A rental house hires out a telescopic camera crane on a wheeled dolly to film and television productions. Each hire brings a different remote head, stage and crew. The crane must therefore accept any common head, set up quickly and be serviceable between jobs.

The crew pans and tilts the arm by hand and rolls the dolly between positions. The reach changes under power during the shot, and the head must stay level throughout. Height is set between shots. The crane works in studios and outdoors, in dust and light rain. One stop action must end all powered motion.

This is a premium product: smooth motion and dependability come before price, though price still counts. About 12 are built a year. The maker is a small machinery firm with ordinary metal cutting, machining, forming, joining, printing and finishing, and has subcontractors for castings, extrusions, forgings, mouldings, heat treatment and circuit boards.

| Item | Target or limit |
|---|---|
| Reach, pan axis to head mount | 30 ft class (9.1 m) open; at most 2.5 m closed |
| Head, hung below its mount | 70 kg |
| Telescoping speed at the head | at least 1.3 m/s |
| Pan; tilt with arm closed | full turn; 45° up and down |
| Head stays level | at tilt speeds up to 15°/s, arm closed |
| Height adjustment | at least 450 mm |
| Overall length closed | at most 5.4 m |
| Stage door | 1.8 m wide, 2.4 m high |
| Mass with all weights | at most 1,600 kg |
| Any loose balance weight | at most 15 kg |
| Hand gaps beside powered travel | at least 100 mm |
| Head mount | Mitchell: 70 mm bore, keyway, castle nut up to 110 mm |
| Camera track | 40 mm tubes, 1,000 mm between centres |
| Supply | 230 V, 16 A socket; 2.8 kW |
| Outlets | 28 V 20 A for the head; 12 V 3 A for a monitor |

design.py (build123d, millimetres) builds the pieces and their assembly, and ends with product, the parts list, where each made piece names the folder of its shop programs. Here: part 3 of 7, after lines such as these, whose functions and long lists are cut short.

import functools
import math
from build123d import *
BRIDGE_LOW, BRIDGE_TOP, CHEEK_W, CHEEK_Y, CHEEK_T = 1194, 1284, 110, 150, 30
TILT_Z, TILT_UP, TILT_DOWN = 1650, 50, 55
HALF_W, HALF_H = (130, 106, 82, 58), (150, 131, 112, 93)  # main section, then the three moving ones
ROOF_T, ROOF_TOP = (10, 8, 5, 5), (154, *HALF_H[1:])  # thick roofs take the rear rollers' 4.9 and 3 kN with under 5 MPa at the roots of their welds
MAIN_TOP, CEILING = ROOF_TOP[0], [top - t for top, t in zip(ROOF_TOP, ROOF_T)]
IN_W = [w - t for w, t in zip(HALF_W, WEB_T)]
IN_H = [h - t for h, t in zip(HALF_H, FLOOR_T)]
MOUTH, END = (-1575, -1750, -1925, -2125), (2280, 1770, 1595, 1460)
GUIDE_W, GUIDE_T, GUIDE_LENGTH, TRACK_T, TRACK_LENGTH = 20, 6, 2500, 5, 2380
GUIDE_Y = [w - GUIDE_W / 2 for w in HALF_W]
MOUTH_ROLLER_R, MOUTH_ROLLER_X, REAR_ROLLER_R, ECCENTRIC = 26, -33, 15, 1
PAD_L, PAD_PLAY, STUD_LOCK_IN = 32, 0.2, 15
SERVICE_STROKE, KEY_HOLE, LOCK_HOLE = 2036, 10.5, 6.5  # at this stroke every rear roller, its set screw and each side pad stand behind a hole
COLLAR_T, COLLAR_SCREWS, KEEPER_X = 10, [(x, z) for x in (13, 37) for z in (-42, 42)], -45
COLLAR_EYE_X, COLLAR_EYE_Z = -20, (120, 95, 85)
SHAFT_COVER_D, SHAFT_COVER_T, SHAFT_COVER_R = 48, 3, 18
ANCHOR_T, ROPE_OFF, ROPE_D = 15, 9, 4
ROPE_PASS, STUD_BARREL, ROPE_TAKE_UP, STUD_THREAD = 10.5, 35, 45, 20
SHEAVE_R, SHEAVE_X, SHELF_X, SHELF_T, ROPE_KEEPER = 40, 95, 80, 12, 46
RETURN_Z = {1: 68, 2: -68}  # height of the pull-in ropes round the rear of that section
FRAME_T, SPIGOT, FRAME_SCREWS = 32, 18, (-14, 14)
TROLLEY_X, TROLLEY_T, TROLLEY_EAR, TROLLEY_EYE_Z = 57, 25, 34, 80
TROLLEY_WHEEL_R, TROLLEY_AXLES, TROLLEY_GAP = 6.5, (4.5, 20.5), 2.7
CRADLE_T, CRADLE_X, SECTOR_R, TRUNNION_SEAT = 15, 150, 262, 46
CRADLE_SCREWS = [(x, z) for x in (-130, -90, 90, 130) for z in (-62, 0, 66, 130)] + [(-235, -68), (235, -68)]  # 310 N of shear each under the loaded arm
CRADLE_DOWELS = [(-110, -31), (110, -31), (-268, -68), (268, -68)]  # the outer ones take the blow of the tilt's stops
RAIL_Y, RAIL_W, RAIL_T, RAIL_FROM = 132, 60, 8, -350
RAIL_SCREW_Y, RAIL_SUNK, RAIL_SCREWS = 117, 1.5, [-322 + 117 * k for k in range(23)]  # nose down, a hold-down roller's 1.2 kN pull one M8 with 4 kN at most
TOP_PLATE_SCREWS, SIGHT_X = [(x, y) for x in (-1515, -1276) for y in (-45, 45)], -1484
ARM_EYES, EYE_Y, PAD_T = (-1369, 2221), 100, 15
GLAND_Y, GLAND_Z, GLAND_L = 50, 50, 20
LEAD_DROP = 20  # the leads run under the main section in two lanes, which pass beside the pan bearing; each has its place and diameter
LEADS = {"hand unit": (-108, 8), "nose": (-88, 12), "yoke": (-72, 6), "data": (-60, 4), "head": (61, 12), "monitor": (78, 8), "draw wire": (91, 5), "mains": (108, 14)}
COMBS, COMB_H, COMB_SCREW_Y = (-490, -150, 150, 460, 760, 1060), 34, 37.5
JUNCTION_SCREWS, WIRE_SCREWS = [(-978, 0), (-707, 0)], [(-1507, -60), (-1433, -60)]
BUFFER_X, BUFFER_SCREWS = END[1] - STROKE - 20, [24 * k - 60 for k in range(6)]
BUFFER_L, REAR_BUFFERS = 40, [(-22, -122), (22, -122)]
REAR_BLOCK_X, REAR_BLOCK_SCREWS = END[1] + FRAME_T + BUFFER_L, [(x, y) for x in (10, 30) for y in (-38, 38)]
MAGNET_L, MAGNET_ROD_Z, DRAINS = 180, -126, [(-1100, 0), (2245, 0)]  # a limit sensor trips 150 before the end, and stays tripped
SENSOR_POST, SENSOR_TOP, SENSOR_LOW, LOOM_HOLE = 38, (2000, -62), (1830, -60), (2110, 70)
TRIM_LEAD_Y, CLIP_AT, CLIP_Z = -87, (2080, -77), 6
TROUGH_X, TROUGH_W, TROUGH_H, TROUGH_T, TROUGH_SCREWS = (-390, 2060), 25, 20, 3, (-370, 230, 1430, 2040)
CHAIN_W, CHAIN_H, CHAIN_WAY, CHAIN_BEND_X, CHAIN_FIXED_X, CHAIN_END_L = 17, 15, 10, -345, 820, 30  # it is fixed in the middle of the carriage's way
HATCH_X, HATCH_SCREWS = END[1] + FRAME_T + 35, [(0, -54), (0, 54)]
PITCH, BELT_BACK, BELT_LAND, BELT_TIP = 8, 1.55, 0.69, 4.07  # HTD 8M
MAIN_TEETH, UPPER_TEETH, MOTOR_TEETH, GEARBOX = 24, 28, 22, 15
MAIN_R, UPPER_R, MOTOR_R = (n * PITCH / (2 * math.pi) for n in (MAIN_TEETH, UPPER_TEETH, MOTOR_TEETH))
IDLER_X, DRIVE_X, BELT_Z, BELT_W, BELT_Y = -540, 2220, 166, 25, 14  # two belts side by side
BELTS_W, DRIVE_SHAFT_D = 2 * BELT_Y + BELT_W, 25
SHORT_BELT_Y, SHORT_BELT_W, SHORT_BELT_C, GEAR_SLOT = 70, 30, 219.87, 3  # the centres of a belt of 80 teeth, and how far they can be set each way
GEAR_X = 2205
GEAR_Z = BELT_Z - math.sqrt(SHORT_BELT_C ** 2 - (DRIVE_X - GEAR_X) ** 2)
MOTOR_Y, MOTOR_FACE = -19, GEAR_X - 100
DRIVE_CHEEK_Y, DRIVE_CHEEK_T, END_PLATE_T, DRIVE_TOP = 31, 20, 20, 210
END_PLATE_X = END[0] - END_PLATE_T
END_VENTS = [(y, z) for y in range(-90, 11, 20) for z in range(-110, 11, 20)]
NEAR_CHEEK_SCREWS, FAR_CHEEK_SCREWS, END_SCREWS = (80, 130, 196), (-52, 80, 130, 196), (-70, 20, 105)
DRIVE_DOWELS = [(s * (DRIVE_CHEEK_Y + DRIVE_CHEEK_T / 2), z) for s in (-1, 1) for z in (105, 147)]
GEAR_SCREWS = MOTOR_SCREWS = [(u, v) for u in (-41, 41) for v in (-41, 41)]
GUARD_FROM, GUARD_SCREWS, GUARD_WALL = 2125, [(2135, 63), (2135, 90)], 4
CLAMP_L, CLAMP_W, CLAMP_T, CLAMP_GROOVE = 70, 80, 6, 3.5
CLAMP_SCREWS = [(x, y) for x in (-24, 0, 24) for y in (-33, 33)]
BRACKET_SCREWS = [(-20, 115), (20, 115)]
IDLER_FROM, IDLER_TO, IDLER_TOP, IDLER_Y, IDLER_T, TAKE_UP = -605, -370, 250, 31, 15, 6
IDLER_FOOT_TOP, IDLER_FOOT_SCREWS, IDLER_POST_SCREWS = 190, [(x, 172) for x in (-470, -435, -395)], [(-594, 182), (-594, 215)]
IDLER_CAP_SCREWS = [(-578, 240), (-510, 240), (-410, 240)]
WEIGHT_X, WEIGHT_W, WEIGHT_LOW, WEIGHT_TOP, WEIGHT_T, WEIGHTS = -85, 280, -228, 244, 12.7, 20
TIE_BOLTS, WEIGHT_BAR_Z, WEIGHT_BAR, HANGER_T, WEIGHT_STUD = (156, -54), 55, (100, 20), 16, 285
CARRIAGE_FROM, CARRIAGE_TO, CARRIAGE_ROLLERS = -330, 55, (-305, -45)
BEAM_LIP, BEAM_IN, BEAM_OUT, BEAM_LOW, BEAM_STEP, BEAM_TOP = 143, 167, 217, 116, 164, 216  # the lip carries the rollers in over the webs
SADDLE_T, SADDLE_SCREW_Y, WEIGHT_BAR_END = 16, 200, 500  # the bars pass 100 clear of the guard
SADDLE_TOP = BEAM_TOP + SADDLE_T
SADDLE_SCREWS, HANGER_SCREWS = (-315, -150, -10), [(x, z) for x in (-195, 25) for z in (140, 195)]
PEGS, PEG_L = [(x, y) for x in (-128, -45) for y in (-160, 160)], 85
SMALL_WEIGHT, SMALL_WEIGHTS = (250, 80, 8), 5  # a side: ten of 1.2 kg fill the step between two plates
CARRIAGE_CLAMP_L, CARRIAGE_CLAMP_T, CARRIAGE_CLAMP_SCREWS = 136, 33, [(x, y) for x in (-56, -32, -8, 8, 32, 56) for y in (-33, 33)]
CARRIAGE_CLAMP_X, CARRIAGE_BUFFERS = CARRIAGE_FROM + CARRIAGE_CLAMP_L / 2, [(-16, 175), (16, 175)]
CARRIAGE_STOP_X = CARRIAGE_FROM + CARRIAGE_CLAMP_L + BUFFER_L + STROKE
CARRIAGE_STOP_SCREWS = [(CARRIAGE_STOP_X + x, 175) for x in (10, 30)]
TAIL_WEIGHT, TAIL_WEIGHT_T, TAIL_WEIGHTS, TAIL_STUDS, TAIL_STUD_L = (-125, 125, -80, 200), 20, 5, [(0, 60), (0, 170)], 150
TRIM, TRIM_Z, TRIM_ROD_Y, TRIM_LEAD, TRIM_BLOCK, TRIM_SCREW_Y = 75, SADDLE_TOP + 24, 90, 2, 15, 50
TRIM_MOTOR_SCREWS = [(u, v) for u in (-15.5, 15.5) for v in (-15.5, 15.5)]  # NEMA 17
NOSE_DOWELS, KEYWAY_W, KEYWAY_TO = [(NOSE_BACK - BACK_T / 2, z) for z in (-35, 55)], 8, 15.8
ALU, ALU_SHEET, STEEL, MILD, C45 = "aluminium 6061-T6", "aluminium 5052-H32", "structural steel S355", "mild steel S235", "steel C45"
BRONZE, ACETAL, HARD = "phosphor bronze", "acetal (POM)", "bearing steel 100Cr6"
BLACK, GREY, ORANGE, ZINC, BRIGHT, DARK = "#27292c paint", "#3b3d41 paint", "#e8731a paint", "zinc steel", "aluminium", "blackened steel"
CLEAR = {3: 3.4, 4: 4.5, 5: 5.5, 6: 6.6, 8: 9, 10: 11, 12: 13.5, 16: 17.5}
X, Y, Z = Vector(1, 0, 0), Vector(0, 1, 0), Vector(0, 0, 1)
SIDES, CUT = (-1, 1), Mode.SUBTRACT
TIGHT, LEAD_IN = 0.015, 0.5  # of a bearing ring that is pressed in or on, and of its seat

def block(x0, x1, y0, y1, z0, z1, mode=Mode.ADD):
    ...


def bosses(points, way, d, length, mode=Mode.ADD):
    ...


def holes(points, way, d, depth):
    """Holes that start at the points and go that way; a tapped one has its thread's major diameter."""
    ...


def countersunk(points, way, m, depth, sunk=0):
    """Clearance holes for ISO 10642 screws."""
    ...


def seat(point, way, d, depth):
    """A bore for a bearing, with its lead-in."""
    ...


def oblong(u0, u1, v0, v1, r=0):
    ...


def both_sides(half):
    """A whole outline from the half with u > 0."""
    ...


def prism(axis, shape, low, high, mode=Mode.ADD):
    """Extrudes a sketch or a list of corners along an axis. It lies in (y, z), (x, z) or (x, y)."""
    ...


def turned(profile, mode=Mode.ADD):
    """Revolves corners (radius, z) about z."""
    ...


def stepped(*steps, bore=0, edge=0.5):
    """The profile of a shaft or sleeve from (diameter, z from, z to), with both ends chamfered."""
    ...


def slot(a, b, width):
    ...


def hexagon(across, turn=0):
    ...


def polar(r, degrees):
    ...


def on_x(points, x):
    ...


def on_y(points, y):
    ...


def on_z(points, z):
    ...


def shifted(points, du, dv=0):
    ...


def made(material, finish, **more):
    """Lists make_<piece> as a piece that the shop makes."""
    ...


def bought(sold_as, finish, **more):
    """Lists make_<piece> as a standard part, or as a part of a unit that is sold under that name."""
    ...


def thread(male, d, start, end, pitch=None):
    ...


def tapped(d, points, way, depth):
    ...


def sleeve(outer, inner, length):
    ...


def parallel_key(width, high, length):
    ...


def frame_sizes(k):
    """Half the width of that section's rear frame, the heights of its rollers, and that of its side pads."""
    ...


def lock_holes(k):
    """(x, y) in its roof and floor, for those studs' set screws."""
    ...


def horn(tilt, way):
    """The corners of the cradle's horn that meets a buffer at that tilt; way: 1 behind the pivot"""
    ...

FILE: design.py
@made(ALU, BLACK)
def make_cradle_plate():
    """Carries a trunnion; its lower rim is the sector of the tilt brake, and its horns meet the tilt's buffers. About its middle plane."""
    t = CRADLE_T / 2
    with BuildPart() as part:
        bosses([(0, -t, 0)], Y, 2 * SECTOR_R, CRADLE_T)
        block(-SECTOR_R, SECTOR_R, -t, t, -80, SECTOR_R, CUT)
        prism(Y, [*horn(TILT_UP, 1), *horn(TILT_DOWN, -1)[::-1]], -t, t)
        for s in SIDES:
            seat((0, s * t, 0), -s * Y, TRUNNION_SEAT, CRADLE_T)
        holes(on_y(CRADLE_DOWELS, -t), Y, 8, CRADLE_T)
        holes(on_y(CRADLE_SCREWS, -t), Y, CLEAR[5], CRADLE_T)
    return part.part


@made("alloy steel 42CrMo4", "steel")
def make_trunnion():
    with BuildPart() as part:
        turned(stepped((56, HALF_W[0] - 4, HALF_W[0]), (TRUNNION_SEAT + 0.05, HALF_W[0], CHEEK_Y), (40 + TIGHT, CHEEK_Y, CHEEK_Y + CHEEK_T - 0.5), edge=1))
    return part.part


@made(ACETAL, "black plastic")
def make_cable_comb():
    """Holds the leads against the main section's floor."""
    with BuildPart() as part:
        prism(X, both_sides([(124, -COMB_H, 5), (124, 0)]), -6, 6)
        for y, d in LEADS.values():
            prism(X, oblong(y - d / 2, y + d / 2, -LEAD_DROP - d / 2, d, 0.45 * d), -6, 6, CUT)
        holes([(0, s * COMB_SCREW_Y, 0) for s in SIDES], -Z, CLEAR[5], COMB_H)
    return part.part


@bought("rubber foot 40 x 89, stud M6 x 6", "black rubber", material="rubber", grams=150, threads=[thread(True, 6, (0, 0, 0), (0, 0, -6))])
def make_parking_foot():
    with BuildPart() as part:
        turned(stepped((6, -6, 0), (40, 0, 89), edge=1))
    return part.part


@bought("rubber stop bar 150 x 40 x 11 on a steel plate, 6 x M6", "black rubber", material="rubber", grams=150, threads=tapped(6, [(0, y, 0) for y in BUFFER_SCREWS], Z, 11))
def make_end_buffer():
    with BuildPart() as part:
        prism(Z, oblong(-20, 20, -75, 75, 3), 0, 11)
        holes([(0, y, 0) for y in BUFFER_SCREWS], Z, 6, 11)
    return part.part


def round_buffer(d):
    with BuildPart() as part:
        turned([(0, -10), (4, -10), (4, 0), (d / 2, 0), (d / 2, BUFFER_L, 3), (0, BUFFER_L)])
    return part.part


BUFFER_STUD = [thread(True, 8, (0, 0, 0), (0, 0, -10))]


@bought("cellular polyurethane buffer 40 x 40, stud M8", "black rubber", material="rubber", grams=55, threads=BUFFER_STUD)
def make_rear_buffer():
    return round_buffer(40)


@bought("cellular polyurethane buffer 30 x 40, stud M8", "black rubber", material="rubber", grams=35, threads=BUFFER_STUD)
def make_carriage_buffer():
    return round_buffer(30)


@made(ALU, BRIGHT)
def make_rear_buffer_block():
    with BuildPart() as part:
        block(0, 40, -48, 48, -IN_H[0], 44 - IN_H[0])
        holes(on_x(REAR_BUFFERS, 0), X, 8, 14)
        holes(on_z(REAR_BLOCK_SCREWS, -IN_H[0]), Z, 6, 18)
    return part.part


@made(ALU, GREY)
def make_eye_pad():
    with BuildPart() as part:
        prism(Z, oblong(-30, 30, -18, 18, 6), -PAD_T, 0)
        holes([(0, 0, 0)], -Z, 12, PAD_T)
    return part.part


@made(ALU, GREY)
def make_top_plate():
    with BuildPart() as part:
        prism(Z, oblong(-1530, -1261, -60, 60, 6), 0, 8)
        holes(on_z(TOP_PLATE_SCREWS, 0), Z, CLEAR[6], 8)
        holes([(SIGHT_X, 0, 0)], Z, 6, 8)
        holes([(x, 0, 0) for x in (-1420, -1370, -1320)], Z, 10, 8)  # M10 for accessories
    return part.part


@bought("ROD M6x70", ZINC)
def make_sight_pin():
    with BuildPart() as part:
        turned(stepped((6, -70, 0), edge=0.6))
    return part.part


@made(ALU, GREY)
def make_hatch():
    with BuildPart() as part:
        prism(Z, oblong(-46, 46, -63, 63, 6), 0, 3)
        holes(on_z(HATCH_SCREWS, 0), Z, CLEAR[4], 3)
    return part.part


@bought("cable clip for a 6 mm lead, screw M4", "black plastic", material="PA6", grams=1.2)
def make_cable_clip():
    """Grips the trim's lead where it enters the trough"""
    y = TRIM_LEAD_Y - CLIP_AT[1]
    with BuildPart() as part:
        prism(X, [(y - 5, 0), (5, 0), (5, 2), (y + 5, 2), (y + 5, CLIP_Z + 5, 4), (y - 5, CLIP_Z + 5, 4)], -5, 5)
        holes([(-5, y, CLIP_Z)], X, 6, 10)
        holes([(0, 0, 0)], Z, CLEAR[4], 2)
    return part.part


@made(ALU, BLACK)
def make_chain_trough():
    """Guides the energy chain, clear of the rail, the rollers and the belts"""
    half = TROUGH_W / 2
    with BuildPart() as part:
        block(*TROUGH_X, -half, half, 0, TROUGH_H)
        block(*TROUGH_X, TROUGH_T - half, half - TROUGH_T, TROUGH_T, TROUGH_H, CUT)
        countersunk([(x, 0, TROUGH_T) for x in TROUGH_SCREWS], -Z, 4, TROUGH_T)
        holes([(CHAIN_FIXED_X + CHAIN_END_L / 2, 0, 0)], Z, CLEAR[4], TROUGH_T)
        holes([(x, y - TRIM_LEAD_Y, 0) for x, y in lock_holes(0)[:1]], Z, LOCK_HOLE, TROUGH_T)
    return part.part


CHAIN = f"energy chain {CHAIN_H} x {CHAIN_W}, radius 38, 1300 long, with two end brackets"
CHAIN_LOW, CHAIN_HIGH = MAIN_TOP + TROUGH_T + CHAIN_H / 2, SADDLE_TOP + CHAIN_H / 2  # the middles of its two runs
CHAIN_MID, CHAIN_R = (CHAIN_LOW + CHAIN_HIGH) / 2, (CHAIN_HIGH - CHAIN_LOW) / 2


def chain_end(x, z):
    """An end bracket, open above, from x back."""
    block(x, x + CHAIN_END_L, -CHAIN_W / 2, CHAIN_W / 2, z - CHAIN_H / 2, z + CHAIN_H / 2)
    block(x, x + CHAIN_END_L, -CHAIN_WAY / 2, CHAIN_WAY / 2, z - CHAIN_WAY / 2, z + CHAIN_H / 2, CUT)
    countersunk([(x + CHAIN_END_L / 2, 0, z - CHAIN_WAY / 2)], -Z, 4, (CHAIN_H - CHAIN_WAY) / 2)


@bought(CHAIN, "black plastic", material="PA6-GF30", grams=190)
def make_energy_chain():
    """Carries the trim's lead to the carriage."""
    ends = (CHAIN_BEND_X, CHAIN_MID), (CHAIN_FIXED_X, CHAIN_MID)
    with BuildPart() as part:
        for wide, high, mode in ((CHAIN_W, CHAIN_H, Mode.ADD), (CHAIN_WAY, CHAIN_WAY, CUT)):
            prism(Y, slot(*ends, 2 * CHAIN_R + high) - slot(*ends, 2 * CHAIN_R - high), -wide / 2, wide / 2, mode)
        block(CARRIAGE_FROM - 0.2, CHAIN_FIXED_X, -CHAIN_W, CHAIN_W, CHAIN_MID, CHAIN_HIGH + CHAIN_H, CUT)
        block(CHAIN_FIXED_X, CHAIN_FIXED_X + 2 * CHAIN_R, -CHAIN_W, CHAIN_W, MAIN_TOP, CHAIN_HIGH + CHAIN_H, CUT)
        chain_end(CHAIN_FIXED_X, CHAIN_LOW)
    return part.part


@bought(CHAIN, "black plastic", material="PA6-GF30", grams=6)
def make_chain_bracket():
    with BuildPart() as part:
        chain_end(CARRIAGE_FROM, CHAIN_HIGH)
    return part.part


@made(ALU, BLACK)
def make_sensor_post():
    return sleeve(16, CLEAR[4], SENSOR_POST)


@bought("magnetic limit sensor 24 V, normally closed, switches at 20 mm", "black plastic", material="PA6-GF30", grams=6)
def make_limit_sensor():
    with BuildPart() as part:
        prism(Z, oblong(-14, 18, -8, 8, 2), 0, 7)
        holes([(0, 0, 0)], Z, CLEAR[4], 7)
    return part.part


@bought("die-cast junction box 250 x 160 x 75 with flanges and glands", GREY, material="aluminium A380", grams=1500)
def make_junction_box():
    (x0, _), (x1, _) = JUNCTION_SCREWS
    with BuildPart() as part:
        prism(Z, oblong(x0 - 10, x1 + 10, -80, 80, 6), -4, 0)
        prism(Z, oblong(x0 + 10, x1 - 10, -80, 80, 8), -75, 0)
        prism(Z, oblong(x0 + 14, x1 - 14, -76, 76, 4), -71, -4, CUT)
        bosses([(x0 + 10, s * GLAND_Y, -GLAND_Z) for s in SIDES], -X, 26, GLAND_L)
        bosses([(x1 - 10, y, -GLAND_Z) for y in (-GLAND_Y, 0, GLAND_Y)], X, 22, GLAND_L)
        holes(on_z(JUNCTION_SCREWS, 0), -Z, CLEAR[6], 4)
    return part.part


@bought("draw-wire encoder, 10 m, 5 V", "#6b6548 paint", material=ALU, grams=420)
def make_wire_encoder():
    (x0, y), (x1, _) = WIRE_SCREWS
    with BuildPart() as part:
        prism(Z, oblong(x0 - 9, x1 + 9, y - 20, y + 20, 4), -4, 0)
        block(x0 + 22, x1 - 22, y - 20, y + 20, -20, 0)
        bosses([((x0 + x1) / 2, y - 20, -43)], Y, 66, 40)
        holes(on_z(WIRE_SCREWS, 0), -Z, CLEAR[6], 4)
    return part.part


# ================================================================ collars, rear frames, rollers and ropes
def mouth_roller_z(k):
    return -HALF_H[k + 1] - GUIDE_T - MOUTH_ROLLER_R


def roller_seat(k):
    """Where the flanged end of a mouth roller lies, from the middle."""
    return GUIDE_Y[k + 1] - GUIDE_W / 2 - 4.6


def keeper_z(k):
    return HALF_H[k + 1] + 9.5


SHAFT_COVER_SCREWS = [polar(SHAFT_COVER_R, 90 + 120 * k) for k in range(3)]


def collar_plate(k):
    """About the tube's mouth and its own middle plane."""
    low, t = mouth_roller_z(k) - 36, COLLAR_T / 2
    with BuildPart() as part:
        prism(Y, [(-65, low, 16), (10, low, 16), (50, low + 50, 16), (50, ROOF_TOP[k] + 2, 4), (-65, ROOF_TOP[k] + 2, 8)], -t, t)
        holes(on_y(COLLAR_SCREWS, -t), Y, CLEAR[8], 2 * t)
        holes([(MOUTH_ROLLER_X, -t, mouth_roller_z(k))], Y, 25, 2 * t)
        prism(Y, slot((KEEPER_X, keeper_z(k) - 2), (KEEPER_X, keeper_z(k) + 2), 7.2), -t, t, CUT)  # the keeper is set to the tube
        holes([(COLLAR_EYE_X, -t, COLLAR_EYE_Z[k])], Y, 8, 2 * t)
        if k == 0:
            holes(on_y(shifted(SHAFT_COVER_SCREWS, MOUTH_ROLLER_X, mouth_roller_z(k)), -t), Y, 4, 2 * t)
    return part.part


def roller_shaft(k):
    half, end = roller_seat(k), HALF_W[k] + COLLAR_T
    with BuildPart() as part:
        turned(stepped((24.96, -end, -half), (32, -half, half), (24.96, half, end), edge=1))
    return part.part


def keeper(k):
    """Wipes the roof of the next tube and keeps it down on its rollers."""
    with BuildPart() as part:
        block(KEEPER_X - 15, KEEPER_X + 15, -HALF_W[k], HALF_W[k], keeper_z(k) - 9, keeper_z(k) + 9)
        for s in SIDES:
            holes([(KEEPER_X, s * HALF_W[k], keeper_z(k))], -s * Y, 6, 20)
    return part.part


@made(ALU, BLACK)
def make_main_collar_plate():
    return collar_plate(0)


@made(ALU, BLACK)
def make_first_collar_plate():
    return collar_plate(1)

@made(ALU, BLACK)
def make_second_collar_plate():
    return collar_plate(2)


@made(ALU, BLACK)
def make_shaft_cover():
    """Closes the seat of the main roller shaft."""
    with BuildPart() as part:
        bosses([(0, -SHAFT_COVER_T / 2, 0)], Y, SHAFT_COVER_D, SHAFT_COVER_T)
        holes(on_y(SHAFT_COVER_SCREWS, -SHAFT_COVER_T / 2), Y, CLEAR[4], SHAFT_COVER_T)
    return part.part


@made(C45, ZINC)
def make_main_roller_shaft():
    return roller_shaft(0)


@made(C45, ZINC)
def make_first_roller_shaft():
    return roller_shaft(1)


@made(C45, ZINC)
def make_second_roller_shaft():
    return roller_shaft(2)


@made(ACETAL, "black plastic")
def make_main_keeper():
    return keeper(0)


@made(ACETAL, "black plastic")
def make_first_keeper():
    return keeper(1)


@made(ACETAL, "black plastic")
def make_second_keeper():
    return keeper(2)


@made(ALU, BLACK)
def make_roller_spacer():
    with BuildPart() as part:
        turned(stepped((32, 0, HALF_W[0] - roller_seat(0) - 25), bore=25.2, edge=0.4))
    return part.part


@made(ALU, BRIGHT)
def make_anchor_plate():
    """Inside a tube's mouth: the collar's screws go into it, and the pull-in rope ends in it. Its back lies on y = 0"""
    with BuildPart() as part:
        prism(Y, oblong(0, 50, -80, 80, 3), -ANCHOR_T, 0)
        holes(on_y(COLLAR_SCREWS, 0), -Y, 8, ANCHOR_T)
        holes([(0, -ROPE_OFF, z) for z in RETURN_Z.values()], X, 6, STUD_THREAD)
        holes([(STUD_THREAD, -ROPE_OFF, z) for z in RETURN_Z.values()], X, CLEAR[6], 50)
    return part.part


YOKE_ROLLER, STUD_ROLLER = "flanged track roller 25 x 52 x 25, sealed needle bearing", "stud track roller 52 x 24, plain stud 20, sealed needle bearing"
FOLLOWER, GUIDE_ROLLER = (f"{kind} track roller 30, plain stud 12, eccentric by 1, sealed needle bearing" for kind in ("stud", "flanged stud"))


@bought(YOKE_ROLLER, "ground steel", material=HARD, grams=250)
def make_mouth_roller():
    with BuildPart() as part:
        turned([(17, 0.5), (MOUTH_ROLLER_R + 4, 0.5), (MOUTH_ROLLER_R + 4, 4.5), (MOUTH_ROLLER_R, 4.5), (MOUTH_ROLLER_R, 24.5, 1), (17, 24.5)])
    return part.part


@bought(YOKE_ROLLER, "ground steel", material=HARD, grams=75)
def make_mouth_roller_core():
    return sleeve(33.8, 25, 25)


@bought(STUD_ROLLER, "ground steel", material=HARD, grams=230)
def make_carriage_roller():
    with BuildPart() as part:
        turned(stepped((2 * MOUTH_ROLLER_R, 0.5, 24.5), bore=34, edge=1))
    return part.part


@bought(STUD_ROLLER, "ground steel", material=HARD, grams=260)
def make_carriage_roller_stud():
    with BuildPart() as part:
        turned(stepped((20, -36, 0), (33.8, 0, 25)))
        prism(Z, hexagon(10), 19, 25, CUT)
    return part.part


@bought(FOLLOWER, "ground steel", material=HARD, grams=40)
def make_small_roller():
    with BuildPart() as part:
        turned(stepped((2 * REAR_ROLLER_R, 1, 15), bore=21))
    return part.part


def eccentric_stud():
    """It is turned until its roller meets the track, and a set screw holds it there."""
    with BuildPart() as part:
        turned(stepped((20.8, 0, 15.5)))
        with Locations((-ECCENTRIC, 0, -20)):
            Cylinder(6, 20, align=(Align.CENTER, Align.CENTER, Align.MIN))
        chamfer(part.edges().sort_by(Axis.Z)[0], LEAD_IN)
        prism(Z, hexagon(6), 11, 15.5, CUT)
    return part.part


@bought(FOLLOWER, "ground steel", material=HARD, grams=56)
def make_small_roller_stud():
    return eccentric_stud()


@bought(GUIDE_ROLLER, "ground steel", material=HARD, grams=52)
def make_hold_down_roller():
    """Runs under the carriage's rail, with its flange on the rail's edge"""
    r = REAR_ROLLER_R
    with BuildPart() as part:
        turned([(10.5, 1), (r + 4, 1), (r + 4, 4.8), (r, 4.8), (r, 15, 0.5), (10.5, 15)])
    return part.part


@bought(GUIDE_ROLLER, "ground steel", material=HARD, grams=56)
def make_hold_down_stud():
    return eccentric_stud()


def rope_y(k):
    """The ropes that run along the inside of that tube's webs."""
    return IN_W[k] - ROPE_OFF


def shelf_z(k):
    return RETURN_Z[k] + math.copysign(ROPE_OFF + SHELF_T / 2, RETURN_Z[k])


SHELF_SCREW = 27


def rear_frame(k, window, rope_holes):
    """Plugs the rear of a moving tube, which ends at x = 0. A pull-out rope passes through it with its swaged stud."""
    wide, rollers, pad = frame_sizes(k)
    low, high = 3 - IN_H[k - 1], CEILING[k - 1] - 8
    lug = [(wide, -SHEAVE_R - 9, 7), (wide + 17, -SHEAVE_R - 9, 6), (wide + 17, -SHEAVE_R + 9, 6), (wide, -SHEAVE_R + 9, 7)] if k > 1 else []
    dip = [(60, high), (45, HALF_H[k], 10)] if k == 1 else []  # the belt passes
    with BuildPart() as part:
        prism(X, both_sides([(wide, low, 2), *lug, (wide, high, 2), *dip]), 0, FRAME_T)
        prism(X, oblong(0.1 - IN_W[k], IN_W[k] - 0.1, 0.1 - IN_H[k], CEILING[k] - 0.1, 6), -SPIGOT, 0)
        prism(X, oblong(-window[0], window[0], *window[1:], 10), -SPIGOT, FRAME_T, CUT)
        for s in SIDES:
            holes([(FRAME_T / 2 - ECCENTRIC, s * wide, z) for z in rollers], -s * Y, 12, 24)
            for z, way in ((low, Z), (high, -Z)):
                holes([(FRAME_T / 2 - ECCENTRIC, s * (wide - STUD_LOCK_IN), z)], way, 6, 12)
            holes([(FRAME_T / 2, s * wide, pad)], -s * Y, 16, 20)
            holes([(FRAME_T / 2, s * wide, pad)], -s * Y, 12, 38)
            holes([(-SPIGOT / 2, s * IN_W[k], z) for z in FRAME_SCREWS], -s * Y, 6, 16)
            holes([(-SPIGOT, s * y, z) for y, z in rope_holes], X, CLEAR[6], SPIGOT + FRAME_T)
            if k < 3:
                holes([(-SPIGOT, s * rope_y(k), SHEAVE_R)], X, ROPE_PASS, SPIGOT + FRAME_T)
                holes([(-SPIGOT, s * SHELF_SCREW, shelf_z(k))], X, CLEAR[6], SPIGOT + FRAME_T)
        if k == 1:
            holes(on_x(BRACKET_SCREWS, -SPIGOT), X, CLEAR[8], SPIGOT + FRAME_T)
            holes([(FRAME_T, SENSOR_LOW[1], MAGNET_ROD_Z)], -X, 6, 16)
        if k == 3:  # with the arm open, these tension studs stand in the second section's rear windows
            studs = [(s * rope_y(2), -SHEAVE_R) for s in SIDES]
            holes(on_x(studs, 0), X, CLEAR[6], FRAME_T - STUD_THREAD)
            holes(on_x(studs, FRAME_T), -X, 6, STUD_THREAD)
    return part.part


def return_y(k):
    """The leg of a pull-in rope that leaves the sheave behind that section."""
    return rope_y(k - 1) - 2 * SHEAVE_R


@made(ALU, BRIGHT)
def make_first_rear_frame():
    return rear_frame(1, (54, -100, 75), [(rope_y(2), SHEAVE_R)])


@made(ALU, BRIGHT)
def make_second_rear_frame():
    return rear_frame(2, (50, -74, 54), [(rope_y(1), -SHEAVE_R), (return_y(1), RETURN_Z[1])])


@made(ALU, BRIGHT)
def make_third_rear_frame():
    return rear_frame(3, (30, -50, 44), [(return_y(2), RETURN_Z[2])])


PAD_KEY = 8
PAD_BLANK = stepped((16, -PAD_L, -10), (13, -10, -6), (20, -6, 0), bore=PAD_KEY, edge=1)


@made(ACETAL, "white plastic", threads=[thread(True, 16, (0, 0, -10), (0, 0, -PAD_L))])
def make_side_pad():
    """A key through the next tube's web screws it out to that web; a thinner key, through the pad, backs a set screw against it"""
    with BuildPart() as part:
        turned(PAD_BLANK)
        prism(Z, hexagon(PAD_KEY + 0.1), -PAD_L, 0, CUT)
    return part.part


def sheave_shelf(k):
    y = rope_y(k - 1) - SHEAVE_R
    with BuildPart() as part:
        prism(Z, oblong(FRAME_T, SHELF_X + ROPE_KEEPER + 7, -y - 18, y + 18, 4), -SHELF_T / 2, SHELF_T / 2)
        holes([(SHELF_X, s * y, -SHELF_T / 2) for s in SIDES], Z, CLEAR[8], SHELF_T)
        holes([(SHELF_X + ROPE_KEEPER, s * y, -SHELF_T / 2) for s in SIDES], Z, 4, SHELF_T)  # pins keep the ropes in their grooves
        holes([(FRAME_T, s * SHELF_SCREW, 0) for s in SIDES], X, 6, 25)
    return part.part


@made(ALU, BRIGHT)
def make_first_sheave_shelf():
    return sheave_shelf(1)


@made(ALU, BRIGHT)
def make_second_sheave_shelf():
    return sheave_shelf(2)


SHEAVE_SEAT = (55 - TIGHT) / 2  # for a 61907, which bears 7.8 kN
SHEAVE_BLANK = [(25.5, 3), (SHEAVE_R + 3, 3), (SHEAVE_R + 3, 14), (SHEAVE_SEAT + LEAD_IN, 14), (SHEAVE_SEAT, 14 - LEAD_IN), (SHEAVE_SEAT, 4), (25.5, 4)]


@made("aluminium 7075-T6", "#b3261e paint")
def make_sheave():
    """Its wall lies on z = 0"""
    root, groove = SHEAVE_R - ROPE_D / 2, 2.25
    with BuildPart() as part:
        turned(SHEAVE_BLANK)
        revolve(Plane.XZ * slot((root + groove, ROPE_OFF), (root + 12, ROPE_OFF), 2 * groove), Axis.Z, mode=CUT)
    return part.part


@made("stainless steel 303", "stainless steel")
def make_sheave_pin():
    with BuildPart() as part:
        turned(stepped((35, 0.2, 14), (40, 14, 16), edge=0.4))
        holes([(0, 0, 0)], Z, 8, 16)
    return part.part


@made("stainless steel 303", "stainless steel")
def make_sheave_spacer():
    """Its flange spreads the ropes' 2.6 kN over the web."""
    with BuildPart() as part:
        turned(stepped((60, 0, 2), (40, 2, 4), bore=35.2, edge=0.4))
    return part.part


def swage_stud(length):
    with BuildPart() as part:
        turned(stepped((6, -length, 0), (9, 0, STUD_BARREL)))
    return part.part


@bought("swage stud M6 x 62 on 4 mm wire rope 7 x 19", "stainless steel", material="stainless steel 316", grams=26, threads=[thread(True, 6, (0, 0, 0), (0, 0, -62))])
def make_rope_stud():
    return swage_stud(62)


@bought("swivel swage stud M6 x 110 with hexagon socket, on 4 mm wire rope 7 x 19", "stainless steel", material="stainless steel 316", grams=38, threads=[thread(True, 6, (0, 0, 0), (0, 0, -110))])
def make_tension_stud():
    """Each rope has one, at the end that can be reached. It turns on the rope, is screwed along until that is tight, and locked by a nut"""
    with BuildPart() as part:
        add(swage_stud(110))
        prism(Z, hexagon(3), -110, -106, CUT)
    return part.part


TROLLEY_WHEEL = "flanged guide roller 13, acetal on a ball bearing, stud M4"


@bought(TROLLEY_WHEEL, "white plastic", material=ACETAL, grams=1.5)
def make_trolley_wheel():
    r = TROLLEY_WHEEL_R
    with BuildPart() as part:
        turned([(3.55, 0.5), (r + 1.2, 0.5), (r + 1.2, 2.5), (r, 2.5), (r, 9), (3.55, 9)])
    return part.part


@bought(TROLLEY_WHEEL, "steel", material=HARD, grams=4, threads=[thread(True, 4, (0, 0, 0), (0, 0, -12))])
def make_trolley_wheel_stud():
    with BuildPart() as part:
        turned(stepped((4, -12, 0), (7, 0, 9.5), edge=0.4))
        prism(Z, hexagon(3), 7, 9.5, CUT)
    return part.part


def trolley_axles(k):
    """Its wheels run on the edges of the tube's roof, and under the guides."""
    return [(x, z) for x in TROLLEY_AXLES for z in (-HALF_H[k] - GUIDE_T - 0.2 - TROLLEY_WHEEL_R, HALF_H[k] + TROLLEY_WHEEL_R)]


def trolley(k):
    """Rolls on a moving tube and carries the middle of its loom."""
    (_, under), (_, over) = trolley_axles(k)[:2]
    w, low, high, ear = HALF_W[k] + TROLLEY_GAP, under - 8.5, over + 8.5, HALF_W[k] + TROLLEY_EAR
    with BuildPart() as part:
        prism(X, both_sides([(w + 14, low - 13, 10), (w + 14, -75), (w + 20, -65), (w + 20, TROLLEY_EYE_Z - 35), (ear, TROLLEY_EYE_Z - 20), (ear, TROLLEY_EYE_Z + 13, 3),
                             (w + 14, TROLLEY_EYE_Z + 13), (w + 14, high + 12, 10)]), 0, TROLLEY_T)
        prism(X, both_sides([(w, low), (w, -70), (w + 6, -60), (w + 6, 56), (w, 66), (w, high)]), 0, TROLLEY_T, CUT)
        for s in SIDES:
            holes([(TROLLEY_T / 2, s * ear, TROLLEY_EYE_Z)], -s * Y, 8, 22)
            holes(on_y(trolley_axles(k), s * w), s * Y, 4, 14)
    return part.part


@made(ACETAL, "black plastic")
def make_first_trolley():
    return trolley(1)


@made(ACETAL, "black plastic")
def make_second_trolley():
    return trolley(2)


@made(ACETAL, "black plastic")
def make_third_trolley():
    return trolley(3)


# ================================================================ telescope drive
SERVO = "AC servo motor 1.5 kW, 230 V, 3000 rpm, 4.9 N m, with 24 V spring brake and encoder"
REDUCER = "right-angle planetary gearbox, size 90, 15:1, 120 N m"


@made(ALU, GREY)
def make_end_plate():
    w, h, far = IN_W[0] - 0.2, IN_H[0] - 0.2, DRIVE_CHEEK_Y + DRIVE_CHEEK_T
    with BuildPart() as part:
        prism(X, both_sides([(w, -h, 3), (w, h, 3), (far + 2, h, 2), (far + 2, DRIVE_TOP, 8)]), END_PLATE_X, END[0])
        for y, heights in ((-1, NEAR_CHEEK_SCREWS), (1, FAR_CHEEK_SCREWS)):
            holes([(END_PLATE_X, y * (far - DRIVE_CHEEK_T / 2), z) for z in heights], X, CLEAR[8], END_PLATE_T)
        holes(on_x(DRIVE_DOWELS, END_PLATE_X), X, 5, END_PLATE_T)
        holes(on_x(TAIL_STUDS, END_PLATE_X), X, 16, END_PLATE_T)  # for the tail weights
        for s in SIDES:
            holes([(END_PLATE_X, s * rope_y(1), SHEAVE_R)], X, 6, END_PLATE_T)
            holes([(END[0] - END_PLATE_T / 2, s * w, z) for z in END_SCREWS], -s * Y, 8, 22)
        holes(on_x(END_VENTS, END_PLATE_X), X, 10, END_PLATE_T)  # the motor's warm air leaves; no finger passes
    return part.part


def drive_cheek(side, foot, screws):
    """Its beak reaches forward over the roof to the carriage's stop."""
    y, front = side * DRIVE_CHEEK_Y, DRIVE_X - 38
    corners = [(END_PLATE_X, DRIVE_TOP), (front, DRIVE_TOP, 24), (CARRIAGE_STOP_X - 4, 194, 6), (CARRIAGE_STOP_X - 4, MAIN_TOP + 2, 6), (front, MAIN_TOP + 2, 4), (front, *foot[0]), *foot[1:]]
    prism(Y, corners, *sorted((y, y + side * DRIVE_CHEEK_T)))
    seat((DRIVE_X, y, BELT_Z), side * Y, 52 - TIGHT, 15)  # 6205
    holes([(DRIVE_X, y, BELT_Z)], side * Y, 45, DRIVE_CHEEK_T)
    holes([(END_PLATE_X, y + side * DRIVE_CHEEK_T / 2, z) for z in screws], -X, 8, 19)
    holes([(END_PLATE_X, v, z) for v, z in DRIVE_DOWELS if v * side > 0], -X, 5, 13)
    countersunk(on_y(CARRIAGE_STOP_SCREWS, y + side * DRIVE_CHEEK_T), -side * Y, 8, DRIVE_CHEEK_T)


@made(ALU, GREY)
def make_near_drive_cheek():
    with BuildPart() as part:
        drive_cheek(-1, [(120, 20), (END_PLATE_X - 40, 62, 10), (END_PLATE_X, 62)], NEAR_CHEEK_SCREWS)
    return part.part


@made(ALU, GREY)
def make_far_drive_cheek():
    """The gearbox is levered down in its slots until the short belt is tight."""
    with BuildPart() as part:
        drive_cheek(1, [(60, 20), (GEAR_X - 58, GEAR_Z + 62, 10), (GEAR_X - 58, GEAR_Z - 62, 10), (END_PLATE_X, GEAR_Z - 62)], FAR_CHEEK_SCREWS)
        for (x, z), wide in [((GEAR_X, GEAR_Z), 60.4), *((place, CLEAR[8]) for place in shifted(GEAR_SCREWS, GEAR_X, GEAR_Z))]:
            prism(Y, slot((x, z - GEAR_SLOT), (x, z + GEAR_SLOT), wide), DRIVE_CHEEK_Y, DRIVE_CHEEK_Y + DRIVE_CHEEK_T, CUT)
    return part.part


@made(ALU, GREY)
def make_carriage_stop():
    with BuildPart() as part:
        block(CARRIAGE_STOP_X, CARRIAGE_STOP_X + 40, -DRIVE_CHEEK_Y, DRIVE_CHEEK_Y, 160, 190)
        for s in SIDES:
            holes(on_y(CARRIAGE_STOP_SCREWS, s * DRIVE_CHEEK_Y), -s * Y, 8, 21)
    return part.part


@made("PA12", "black plastic")
def make_belt_guard():
    """Covers the upper pulley and the opening in the roof."""
    y0, y1, front, t = DRIVE_CHEEK_Y + DRIVE_CHEEK_T + 2.5, 100, DRIVE_X - 46, GUARD_WALL
    with BuildPart() as part:
        prism(Y, [(GUARD_FROM, MAIN_TOP), (GUARD_FROM, MAIN_TOP + t), (front, MAIN_TOP + t, 3), (front, DRIVE_TOP + 1, 30), (END[0], DRIVE_TOP + 1, 12), (END[0], MAIN_TOP)], y0, y1)
        prism(Y, [(front + t, MAIN_TOP), (front + t, DRIVE_TOP + 1 - t, 26), (END[0] - t, DRIVE_TOP + 1 - t, 8), (END[0] - t, MAIN_TOP)], y0, y1 - t, CUT)
        holes(on_z(GUARD_SCREWS, MAIN_TOP), Z, CLEAR[4], t)
    return part.part


PULLEY_END = SHORT_BELT_Y + SHORT_BELT_W / 2 + 3
BEARING_OUT, MAIN_KEY, UPPER_KEY = DRIVE_CHEEK_Y + 15, 56, 40
UPPER_KEY_AT, KEY_FLOOR = BEARING_OUT + 1 + UPPER_KEY / 2, DRIVE_SHAFT_D / 2 - 4


@made(C45, "steel")
def make_drive_shaft():
    with BuildPart() as part:
        turned(stepped((DRIVE_SHAFT_D, 0.3 - BEARING_OUT, PULLEY_END - 0.3)))
        holes([(0, 0, -BEARING_OUT)], Z, 8, 22)
        holes([(0, 0, PULLEY_END)], -Z, 8, 18)
        for start, end in ((4 - MAIN_KEY / 2, MAIN_KEY / 2 - 4), (UPPER_KEY_AT - UPPER_KEY / 2 + 4, PULLEY_END + 4)):  # DIN 6885 keyways
            prism(Y, slot((0, start), (0, end), KEYWAY_W), KEY_FLOOR, DRIVE_SHAFT_D, CUT)
    return part.part


@bought(f"parallel key DIN 6885 A 8 x 7 x {MAIN_KEY}", "steel", material=C45, grams=24)
def make_long_key():
    return parallel_key(KEYWAY_W, 7, MAIN_KEY)


@bought(f"parallel key DIN 6885 A 8 x 7 x {UPPER_KEY}", "steel", material=C45, grams=17)
def make_short_key():
    """Bears 72 MPa at the rated torque."""
    return parallel_key(KEYWAY_W, 7, UPPER_KEY)


def pulley(teeth, width, bore, hub=None):
    """A flanged HTD 8M pulley about its middle; with a hub (from, to) it has a DIN 6885 keyway toward +y."""
    r, half = teeth * PITCH / (2 * math.pi) - BELT_LAND, width / 2 + 0.5
    with BuildSketch() as section:
        Circle(r)
        with PolarLocations(r - 0.9, teeth):
            Circle(2.6, mode=CUT)
    prism(Z, section.sketch, -half, half)
    bosses([(0, 0, -half - 2), (0, 0, half), *[(0, 0, -1)] * (width == BELTS_W)], Z, 2 * r + 5, 2)
    if hub:
        wide, deep = {20: (6, 2.8), 25: (8, 3.3)}[bore]
        turned(stepped((33.5, hub[0], hub[0] + 2), (42, hub[0] + 2, hub[1] - 2), (33.5, hub[1] - 2, hub[1]), edge=0.2))
        block(-wide / 2, wide / 2, 0, bore / 2 + deep, *hub, CUT)
    holes([(0, 0, -60)], Z, bore, 120)


@bought("timing pulley HTD 8M, 24 teeth, for two 25 mm belts, bore 25, keyway", "steel", material=C45, grams=950)
def make_main_pulley():
    with BuildPart() as part:
        pulley(MAIN_TEETH, BELTS_W, DRIVE_SHAFT_D, (-DRIVE_CHEEK_Y, DRIVE_CHEEK_Y))
    return part.part


@bought("timing pulley HTD 8M, 28 teeth, 30 mm belt, bore 25, keyway", "steel", material=C45, grams=900)
def make_upper_pulley():
    with BuildPart() as part:
        pulley(UPPER_TEETH, SHORT_BELT_W, DRIVE_SHAFT_D, (BEARING_OUT - SHORT_BELT_Y, PULLEY_END - SHORT_BELT_Y))
    return part.part


@bought("timing pulley HTD 8M, 22 teeth, 30 mm belt, bore 20, keyway", "steel", material=C45, grams=520)
def make_motor_pulley():
    with BuildPart() as part:
        pulley(MOTOR_TEETH, SHORT_BELT_W, 20, (BEARING_OUT - SHORT_BELT_Y, PULLEY_END - SHORT_BELT_Y))
    return part.part


@bought("timing idler HTD 8M, 24 teeth, for two 25 mm belts, seats for four 6004", "steel", material=C45, grams=560)
def make_idler_pulley():
    with BuildPart() as part:
        pulley(MAIN_TEETH, BELTS_W, 36)
        for s in SIDES:
            seat((0, 0, s * 29), -s * Z, 42 - TIGHT, 25)
    return part.part


def belt(r1, r2, apart, width, toothed=True):
    """Round pitch radii r1 at the origin and r2 at x = apart; its teeth are drawn along the straight runs."""
    lean = math.asin((r1 - r2) / apart)
    run = apart * math.cos(lean)

    def point(s, out, side):
        return (r1 + out) * math.sin(lean) + s * math.cos(lean), side * ((r1 + out) * math.cos(lean) - s * math.sin(lean))

    def loop(out, teeth):
        along = [(0, out), *teeth, (run, out)]
        with BuildLine(mode=Mode.PRIVATE) as line:
            for side in SIDES:
                Polyline(*[point(s, h, side) for s, h in along])
            ThreePointArc(point(run, out, 1), (apart + r2 + out, 0), point(run, out, -1))
            ThreePointArc(point(0, out, 1), (-r1 - out, 0), point(0, out, -1))
        return line.wire()

    teeth = [(PITCH * k + u, -h) for k in range(2, int(run / PITCH) - 1) for u, h in ((-2.8, BELT_LAND), (0, BELT_TIP), (2.8, BELT_LAND))] if toothed else []
    with BuildPart() as part:
        prism(Z, Face(loop(BELT_BACK, []), [loop(-BELT_LAND, teeth)]), -width / 2, width / 2)
    return part.part


@bought("open-ended timing belt HTD 8M, 25 wide, steel cords, breaks at 14 kN, 5712 long", "#b9bcc0 plastic", material="TPU", grams=750, flexible=True)
def make_main_belt():
    """It is threaded through the roof, and its two ends meet in the carriage's clamp. Either of the two alone holds the carriage's 4.9 kN at full tilt."""
    return belt(MAIN_R, MAIN_R, DRIVE_X - IDLER_X, BELT_W, toothed=False)


@bought("timing belt HTD 8M, 30 wide, carbon cords, 640 long", "black rubber", material="rubber", grams=90, flexible=True)
def make_short_belt():
    return belt(MOTOR_R, UPPER_R, SHORT_BELT_C, SHORT_BELT_W)


@bought(REDUCER, BRIGHT, material="aluminium A356", grams=4200,
        threads=tapped(8, on_y(GEAR_SCREWS, 50), -Y, 18) + tapped(6, on_x(MOTOR_SCREWS, -100), X, 14))
def make_gearbox():
    """About the crossing of its axes: the motor lies toward -x, the output toward +y."""
    with BuildPart() as part:
        prism(Y, oblong(-50, 50, -50, 50, 6), -50, 50)
        bosses([(0, 50, 0)], Y, 59.9, 8)
        bosses([(-86, 0, 0)], X, 90, 36)
        prism(X, oblong(-50, 50, -50, 50, 6), -100, -86)
        holes([(0, -30, 0)], Y, 40.2, 90)
        holes([(-100, 0, 0)], X, 34.2, 90)
        holes(on_y(GEAR_SCREWS, 50), -Y, 8, 18)
        holes(on_x(MOTOR_SCREWS, -100), X, 6, 14)
    return part.part


@bought(REDUCER, "steel", material=C45, grams=1000, threads=tapped(8, [(0, 0, PULLEY_END - 0.3)], -Z, 20))
def make_gearbox_output():
    with BuildPart() as part:
        turned(stepped((40, MOTOR_Y - 29.9, BEARING_OUT), (20, BEARING_OUT, PULLEY_END - 0.3)))
        block(-3, 3, 0, 12.5, BEARING_OUT + 4, PULLEY_END - 4)  # its key
        holes([(0, 0, PULLEY_END - 0.3)], -Z, 8, 20)
    return part.part


@bought(REDUCER, "steel", material=C45, grams=420)
def make_gearbox_input():
    with BuildPart() as part:
        turned(stepped((34, 3, 79.5)))
        holes([(0, 0, 0)], Z, 19, 42)
    return part.part


@bought(SERVO, "#1d1e20 paint", material="aluminium A380", grams=4300)
def make_servo_motor():
    """Its flange lies on z = 0, and its plugs point to +x."""
    with BuildPart() as part:
        prism(Z, oblong(-50, 50, -50, 50, 6), -10, 0)
        bosses([(0, 0, -128)], Z, 98, 118)
        bosses([(0, 0, -168)], Z, 92, 40)  # brake
        bosses([(0, 0, -190)], Z, 76, 22)  # encoder
        bosses([(30, 0, -110), (30, 0, -150)], X, 26, 34)
        holes([(0, 0, -118)], Z, 53, 98)
        holes([(0, 0, -182)], Z, 19.1, 182)
        holes(on_z(MOTOR_SCREWS, -10), Z, CLEAR[6], 10)
    return part.part


@bought(SERVO, "steel", material=C45, grams=1700)
def make_servo_rotor():
    with BuildPart() as part:
        turned(stepped((19, -181, -117.9), (52, -117.9, -20.1), (19, -20.1, 40)))
    return part.part


BELT_LOW_BACK, BELT_LOW_LAND = BELT_Z - MAIN_R - BELT_BACK, BELT_Z - MAIN_R + BELT_LAND
BELT_TOP_BACK, BELT_TOP_LAND = BELT_Z + MAIN_R + BELT_BACK, BELT_Z + MAIN_R - BELT_LAND


@made(ALU, BRIGHT)
def make_belt_bracket():
    """Behind the first section's rear frame; it takes the belts' lower runs."""
    with BuildPart() as part:
        block(-CLAMP_L / 2, CLAMP_L / 2, -CLAMP_W / 2, CLAMP_W / 2, 104, BELT_LOW_LAND)
        block(-CLAMP_L / 2, CLAMP_L / 2, -BELTS_W / 2 - 0.5, BELTS_W / 2 + 0.5, BELT_LOW_BACK, BELT_LOW_LAND, CUT)
        holes(on_z(CLAMP_SCREWS, BELT_LOW_LAND), -Z, 5, 15)
        holes(on_x(BRACKET_SCREWS, -CLAMP_L / 2), X, 8, 26)
    return part.part


def tooth_grooves(count, way):
    """From z = 0 that way, across both HTD 8M belts."""
    for x in (PITCH * (k - (count - 1) / 2) for k in range(count)):
        prism(Z, slot((x, -BELTS_W / 2), (x, BELTS_W / 2), 5.8), *sorted((0, way * CLAMP_GROOVE)), CUT)


@made(MILD, ZINC)
def make_belt_clamp():
    with BuildPart() as part:
        prism(Z, oblong(2 - CLAMP_L / 2, CLAMP_L / 2 - 2, -CLAMP_W / 2 - 2, CLAMP_W / 2 + 2, 3), 0, CLAMP_T)
        tooth_grooves(8, 1)
        countersunk(on_z(CLAMP_SCREWS, CLAMP_T), -Z, 5, CLAMP_T)
    return part.part


@made(ALU, GREY)
def make_idler_plate():
    """A screw from its front edge draws the axle along the slot, and so tightens the belt."""
    t = IDLER_T / 2
    with BuildPart() as part:
        prism(Y, oblong(IDLER_FROM, IDLER_TO, MAIN_TOP, IDLER_TOP, 2), -t, t)
        prism(Y, slot((IDLER_X - TAKE_UP, BELT_Z), (IDLER_X + TAKE_UP, BELT_Z), 16.2), -t, t, CUT)
        holes([(IDLER_FROM, 0, BELT_Z)], X, CLEAR[8], IDLER_X - IDLER_FROM - TAKE_UP)
        holes(on_y(IDLER_FOOT_SCREWS + IDLER_POST_SCREWS + IDLER_CAP_SCREWS, -t), Y, CLEAR[8], IDLER_T)
        holes([(-435, -t, 207), (IDLER_X, -t, 196)], Y, 19, IDLER_T)  # to look at the belt
    return part.part


def idler_block(x0, x1, z0, z1, screws):
    with BuildPart() as part:
        block(x0, x1, -IDLER_Y, IDLER_Y, z0, z1)
        for s in SIDES:
            holes(on_y(screws, s * IDLER_Y), -s * Y, 8, 21)
    return part.part


@made(ALU, GREY)
def make_idler_foot():
    return idler_block(-490, IDLER_TO, MAIN_TOP, IDLER_FOOT_TOP, IDLER_FOOT_SCREWS)


@made(ALU, GREY)
def make_idler_post():
    return idler_block(IDLER_FROM, IDLER_FROM + 22, MAIN_TOP, IDLER_TOP - 20, IDLER_POST_SCREWS)


@made(ALU, GREY)
def make_idler_cap():
    return idler_block(IDLER_FROM, IDLER_TO, IDLER_TOP - 20, IDLER_TOP, IDLER_CAP_SCREWS)


IDLER_AXLE = stepped((16, -IDLER_Y - IDLER_T, -IDLER_Y), (20, -IDLER_Y, -4), (26, -4, 4), (20, 4, IDLER_Y), (16, IDLER_Y, IDLER_Y + IDLER_T))


@made(C45, ZINC)
def make_idler_axle():
    with BuildPart() as part:
        turned(IDLER_AXLE)
        holes([(-8, 0, s * (IDLER_Y + IDLER_T / 2)) for s in SIDES], X, 8, 16)
    return part.part


@made("stainless steel 303", "stainless steel")
def make_idler_spacer():
    return sleeve(26, 20.2, 3)


# ================================================================ carriage, weights and trim
RAIL_TOP = MAIN_TOP + RAIL_T
CARRIAGE_ROLLER_Z, HOLD_DOWN_Z = RAIL_TOP + MOUTH_ROLLER_R, MAIN_TOP - REAR_ROLLER_R - 0.1
TRIM_ENDS = (WEIGHT_X - 50 - TRIM - TRIM_BLOCK, WEIGHT_X + 50 + TRIM)
TRIM_DRIVE = "closed-loop stepper servo NEMA 17, 28 V, RS-485, with lead screw Tr8x2 and nut"


@made(C45, "steel")
def make_carriage_rail():
    """Built for the far side, about the middle of its length."""
    half = (END[0] - RAIL_FROM) / 2
    with BuildPart() as part:
        block(-half, half, RAIL_Y - RAIL_W / 2, RAIL_Y + RAIL_W / 2, MAIN_TOP, RAIL_TOP)
        countersunk([(x - RAIL_FROM - half, RAIL_SCREW_Y, RAIL_TOP) for x in RAIL_SCREWS], -Z, 8, RAIL_T, RAIL_SUNK)
    return part.part


ROLLER_SET_Y, HOLD_DOWN_SET_Y = BEAM_LIP + 18, BEAM_IN + 10


def carriage_beam(side):
    corners = [(BEAM_IN, BEAM_LOW), (BEAM_OUT, BEAM_LOW), (BEAM_OUT, BEAM_TOP), (BEAM_LIP, BEAM_TOP), (BEAM_LIP, BEAM_STEP), (BEAM_IN, BEAM_STEP)]
    with BuildPart() as part:
        prism(X, [(side * y, z) for y, z in corners], CARRIAGE_FROM, CARRIAGE_TO)
        for x in CARRIAGE_ROLLERS:  # each stud's seat, and its set screw
            holes([(x, side * BEAM_LIP, CARRIAGE_ROLLER_Z)], side * Y, 20, 40)
            holes([(x, side * ROLLER_SET_Y, BEAM_TOP)], -Z, 8, BEAM_TOP - CARRIAGE_ROLLER_Z)
            holes([(x - ECCENTRIC, side * BEAM_IN, HOLD_DOWN_Z)], side * Y, 12, 24)
            holes([(x - ECCENTRIC, side * HOLD_DOWN_SET_Y, BEAM_LOW)], Z, 6, HOLD_DOWN_Z - BEAM_LOW)
        holes(on_y(HANGER_SCREWS, side * BEAM_OUT), -side * Y, 10, 28)
        holes([(x, side * SADDLE_SCREW_Y, BEAM_TOP) for x in SADDLE_SCREWS], -Z, 10, 24)
    return part.part


@made(ALU, BLACK)
def make_near_carriage_beam():
    return carriage_beam(-1)


@made(ALU, BLACK)
def make_far_carriage_beam():
    return carriage_beam(1)


@made(STEEL, BLACK)
def make_saddle():
    """Ties the two beams together against the 600 N m of each stack."""
    with BuildPart() as part:
        prism(Z, oblong(CARRIAGE_FROM, CARRIAGE_TO, -BEAM_OUT, BEAM_OUT, 4), BEAM_TOP, SADDLE_TOP)
        countersunk([(x, s * SADDLE_SCREW_Y, SADDLE_TOP) for x in SADDLE_SCREWS for s in SIDES], -Z, 10, SADDLE_T)
        countersunk(on_z(shifted(CARRIAGE_CLAMP_SCREWS, CARRIAGE_CLAMP_X), SADDLE_TOP), -Z, 5, SADDLE_T)
        holes([(x + TRIM_BLOCK / 2, s * TRIM_SCREW_Y, BEAM_TOP) for x in TRIM_ENDS for s in SIDES], Z, 6, SADDLE_T)
        holes(on_z(PEGS, BEAM_TOP), Z, 12, SADDLE_T)
        holes([(CARRIAGE_FROM + CHAIN_END_L / 2, TRIM_LEAD_Y, BEAM_TOP)], Z, 4, SADDLE_T)
    return part.part


@made(ALU, BLACK)
def make_carriage_clamp_block():
    half = CARRIAGE_CLAMP_L / 2
    with BuildPart() as part:
        block(-half, half, -CLAMP_W / 2, CLAMP_W / 2, BELT_TOP_LAND, BEAM_TOP)
        block(-half, half, -BELTS_W / 2 - 0.5, BELTS_W / 2 + 0.5, BELT_TOP_LAND, BELT_TOP_BACK, CUT)
        holes(on_z(CARRIAGE_CLAMP_SCREWS, BEAM_TOP), -Z, CLEAR[5], 30)
    return part.part


@made(MILD, ZINC)
def make_carriage_clamp():
    """Takes eight teeth of each end of each belt, and carries the carriage's buffers"""
    half = CARRIAGE_CLAMP_L / 2
    with BuildPart() as part:
        block(-half, half, -CLAMP_W / 2, CLAMP_W / 2, -CARRIAGE_CLAMP_T, 0)
        tooth_grooves(16, -1)
        holes(on_z(CARRIAGE_CLAMP_SCREWS, 0), -Z, 5, 17)
        for s in SIDES:
            holes(on_x(shifted(CARRIAGE_BUFFERS, 0, -BELT_TOP_LAND), s * half), -s * X, 8, 14)
    return part.part


def weight_plate(thick, hole, play):
    """About the weights' middle line, from y = 0 out."""
    wide, high = WEIGHT_BAR[0] / 2 + play, WEIGHT_BAR[1] / 2 + play
    prism(Y, oblong(-WEIGHT_W / 2, WEIGHT_W / 2, WEIGHT_LOW, WEIGHT_TOP, 4), 0, thick)
    prism(Y, oblong(-wide, wide, WEIGHT_BAR_Z - high, WEIGHT_BAR_Z + high), 0, thick, CUT)
    holes([(0, 0, z) for z in TIE_BOLTS], Y, hole, thick)


@made(MILD, ZINC)
def make_hanger():
    with BuildPart() as part:
        weight_plate(HANGER_T, 16, 0.2)
        countersunk(on_y(shifted(HANGER_SCREWS, -WEIGHT_X), HANGER_T), -Y, 10, HANGER_T)
    return part.part


@made(MILD, ZINC)
def make_weight_bar():
    wide, high = (v / 2 for v in WEIGHT_BAR)
    with BuildPart() as part:
        block(-wide, wide, 0, WEIGHT_BAR_END - BEAM_OUT, WEIGHT_BAR_Z - high, WEIGHT_BAR_Z + high)
    return part.part


@made(MILD, ZINC)
def make_weight():
    with BuildPart() as part:
        weight_plate(WEIGHT_T, 19, 0.5)
    return part.part

@bought(f"ROD M16x{WEIGHT_STUD}", DARK)
def make_weight_stud():
    """Its nut clamps any number of plates."""
    with BuildPart() as part:
        turned(stepped((16, -WEIGHT_STUD, 0), edge=0.6))
    return part.part


@bought(f"ROD M12x{PEG_L}", ZINC)
def make_small_weight_peg():
    with BuildPart() as part:
        turned(stepped((12, -PEG_L, 0), edge=0.6))
    return part.part


@made(MILD, BLACK)
def make_small_weight():
    long, wide, thick = SMALL_WEIGHT
    with BuildPart() as part:
        prism(Z, oblong(WEIGHT_X - long / 2, WEIGHT_X + long / 2, -wide / 2, wide / 2, 6), 0, thick)
        holes([(x, 0, 0) for x, y in PEGS if y > 0], Z, CLEAR[12], thick)
    return part.part


@made(MILD, BLACK)
def make_tail_weight():
    """Goes on two studs behind the end plate, between nuts that leave its vents open"""
    with BuildPart() as part:
        prism(X, oblong(*TAIL_WEIGHT, 30), 0, TAIL_WEIGHT_T)
        holes(on_x([*TAIL_STUDS, *((s * rope_y(1), SHEAVE_R) for s in SIDES)], 0), X, 18, TAIL_WEIGHT_T)
    return part.part


@bought(f"ROD M16x{TAIL_STUD_L}", DARK)
def make_tail_weight_stud():
    with BuildPart() as part:
        turned(stepped((16, -TAIL_STUD_L, 0), edge=0.6))
    return part.part


def trim_block(inner_face, way):
    block(0, TRIM_BLOCK, -TRIM_ROD_Y - 18, TRIM_ROD_Y + 18, SADDLE_TOP, TRIM_Z + 21)
    holes([(inner_face, s * TRIM_ROD_Y, TRIM_Z) for s in SIDES], way, 12, 8)
    holes([(TRIM_BLOCK / 2, s * TRIM_SCREW_Y, SADDLE_TOP) for s in SIDES], Z, CLEAR[6], 45)


@made(ALU, BLACK)
def make_trim_motor_block():
    with BuildPart() as part:
        trim_block(TRIM_BLOCK, -X)
        holes([(0, 0, TRIM_Z)], X, 22.2, TRIM_BLOCK)
        countersunk(on_x(shifted(TRIM_MOTOR_SCREWS, 0, TRIM_Z), TRIM_BLOCK), -X, 3, TRIM_BLOCK)
    return part.part


@made(ALU, BLACK)
def make_trim_end_block():
    with BuildPart() as part:
        trim_block(0, X)
        holes([(0, 0, TRIM_Z)], X, 8.2, TRIM_BLOCK)
    return part.part


@made("hardened shaft steel", "chrome")
def make_trim_rod():
    with BuildPart() as part:
        bosses([(0, 0, 0)], X, 12, TRIM_ENDS[1] - TRIM_ENDS[0] - TRIM_BLOCK + 15.6)
    return part.part


@made("brass C360", "brass")
def make_trim_weight():
    """The controller shifts it against the arm's length, for the 11 N m that the small weights leave"""
    with BuildPart() as part:
        block(-50, 50, -TRIM_ROD_Y - 25, TRIM_ROD_Y + 25, TRIM_Z - 20, TRIM_Z + 20)
        holes([(-50, s * TRIM_ROD_Y, TRIM_Z) for s in SIDES], X, 12.1, 100)
        holes([(-50, 0, TRIM_Z)], X, 10.5, 100)
        holes([(-50, 0, TRIM_Z)], X, 16, 20)
        holes([(-40, 0, TRIM_Z + 20)], -Z, 5, 13)
    return part.part


@bought(TRIM_DRIVE, "#1d1e20 paint", material="aluminium A380", grams=420, threads=tapped(3, on_z(TRIM_MOTOR_SCREWS, 0), -Z, 6))
def make_trim_motor():
    with BuildPart() as part:
        prism(Z, oblong(-21, 21, -21, 21, 3), -62, 0)
        bosses([(0, 0, 0)], Z, 22, 2)
        holes([(0, 0, -40)], Z, 8.1, 42)
        holes(on_z(TRIM_MOTOR_SCREWS, 0), -Z, 3, 6)
    return part.part


@bought(TRIM_DRIVE, "steel", material="stainless steel 303", grams=120)
def make_trim_screw():
    with BuildPart() as part:
        turned(stepped((8, -39.9, TRIM_ENDS[1] - TRIM_ENDS[0] + 12)))
    return part.part


@bought(TRIM_DRIVE, "bronze", material=BRONZE, grams=26)
def make_trim_nut():
    return sleeve(15.96, 8.1, 20)


# ================================================================ handrails and guard
def bent_u(wide, deep, bend, d, wall):
    """A tube bent to a U in the xy plane: its back runs along x, and its legs reach to y = -deep."""
    with BuildLine(mode=Mode.PRIVATE) as path:
        FilletPolyline((-wide / 2, -deep), (-wide / 2, 0), (wide / 2, 0), (wide / 2, -deep), radius=bend)
    with BuildSketch(Plane((-wide / 2, -deep, 0), X, Y)) as section:
        Circle(d / 2)
        Circle(d / 2 - wall, mode=CUT)
    sweep(section.sketch, path.wire())
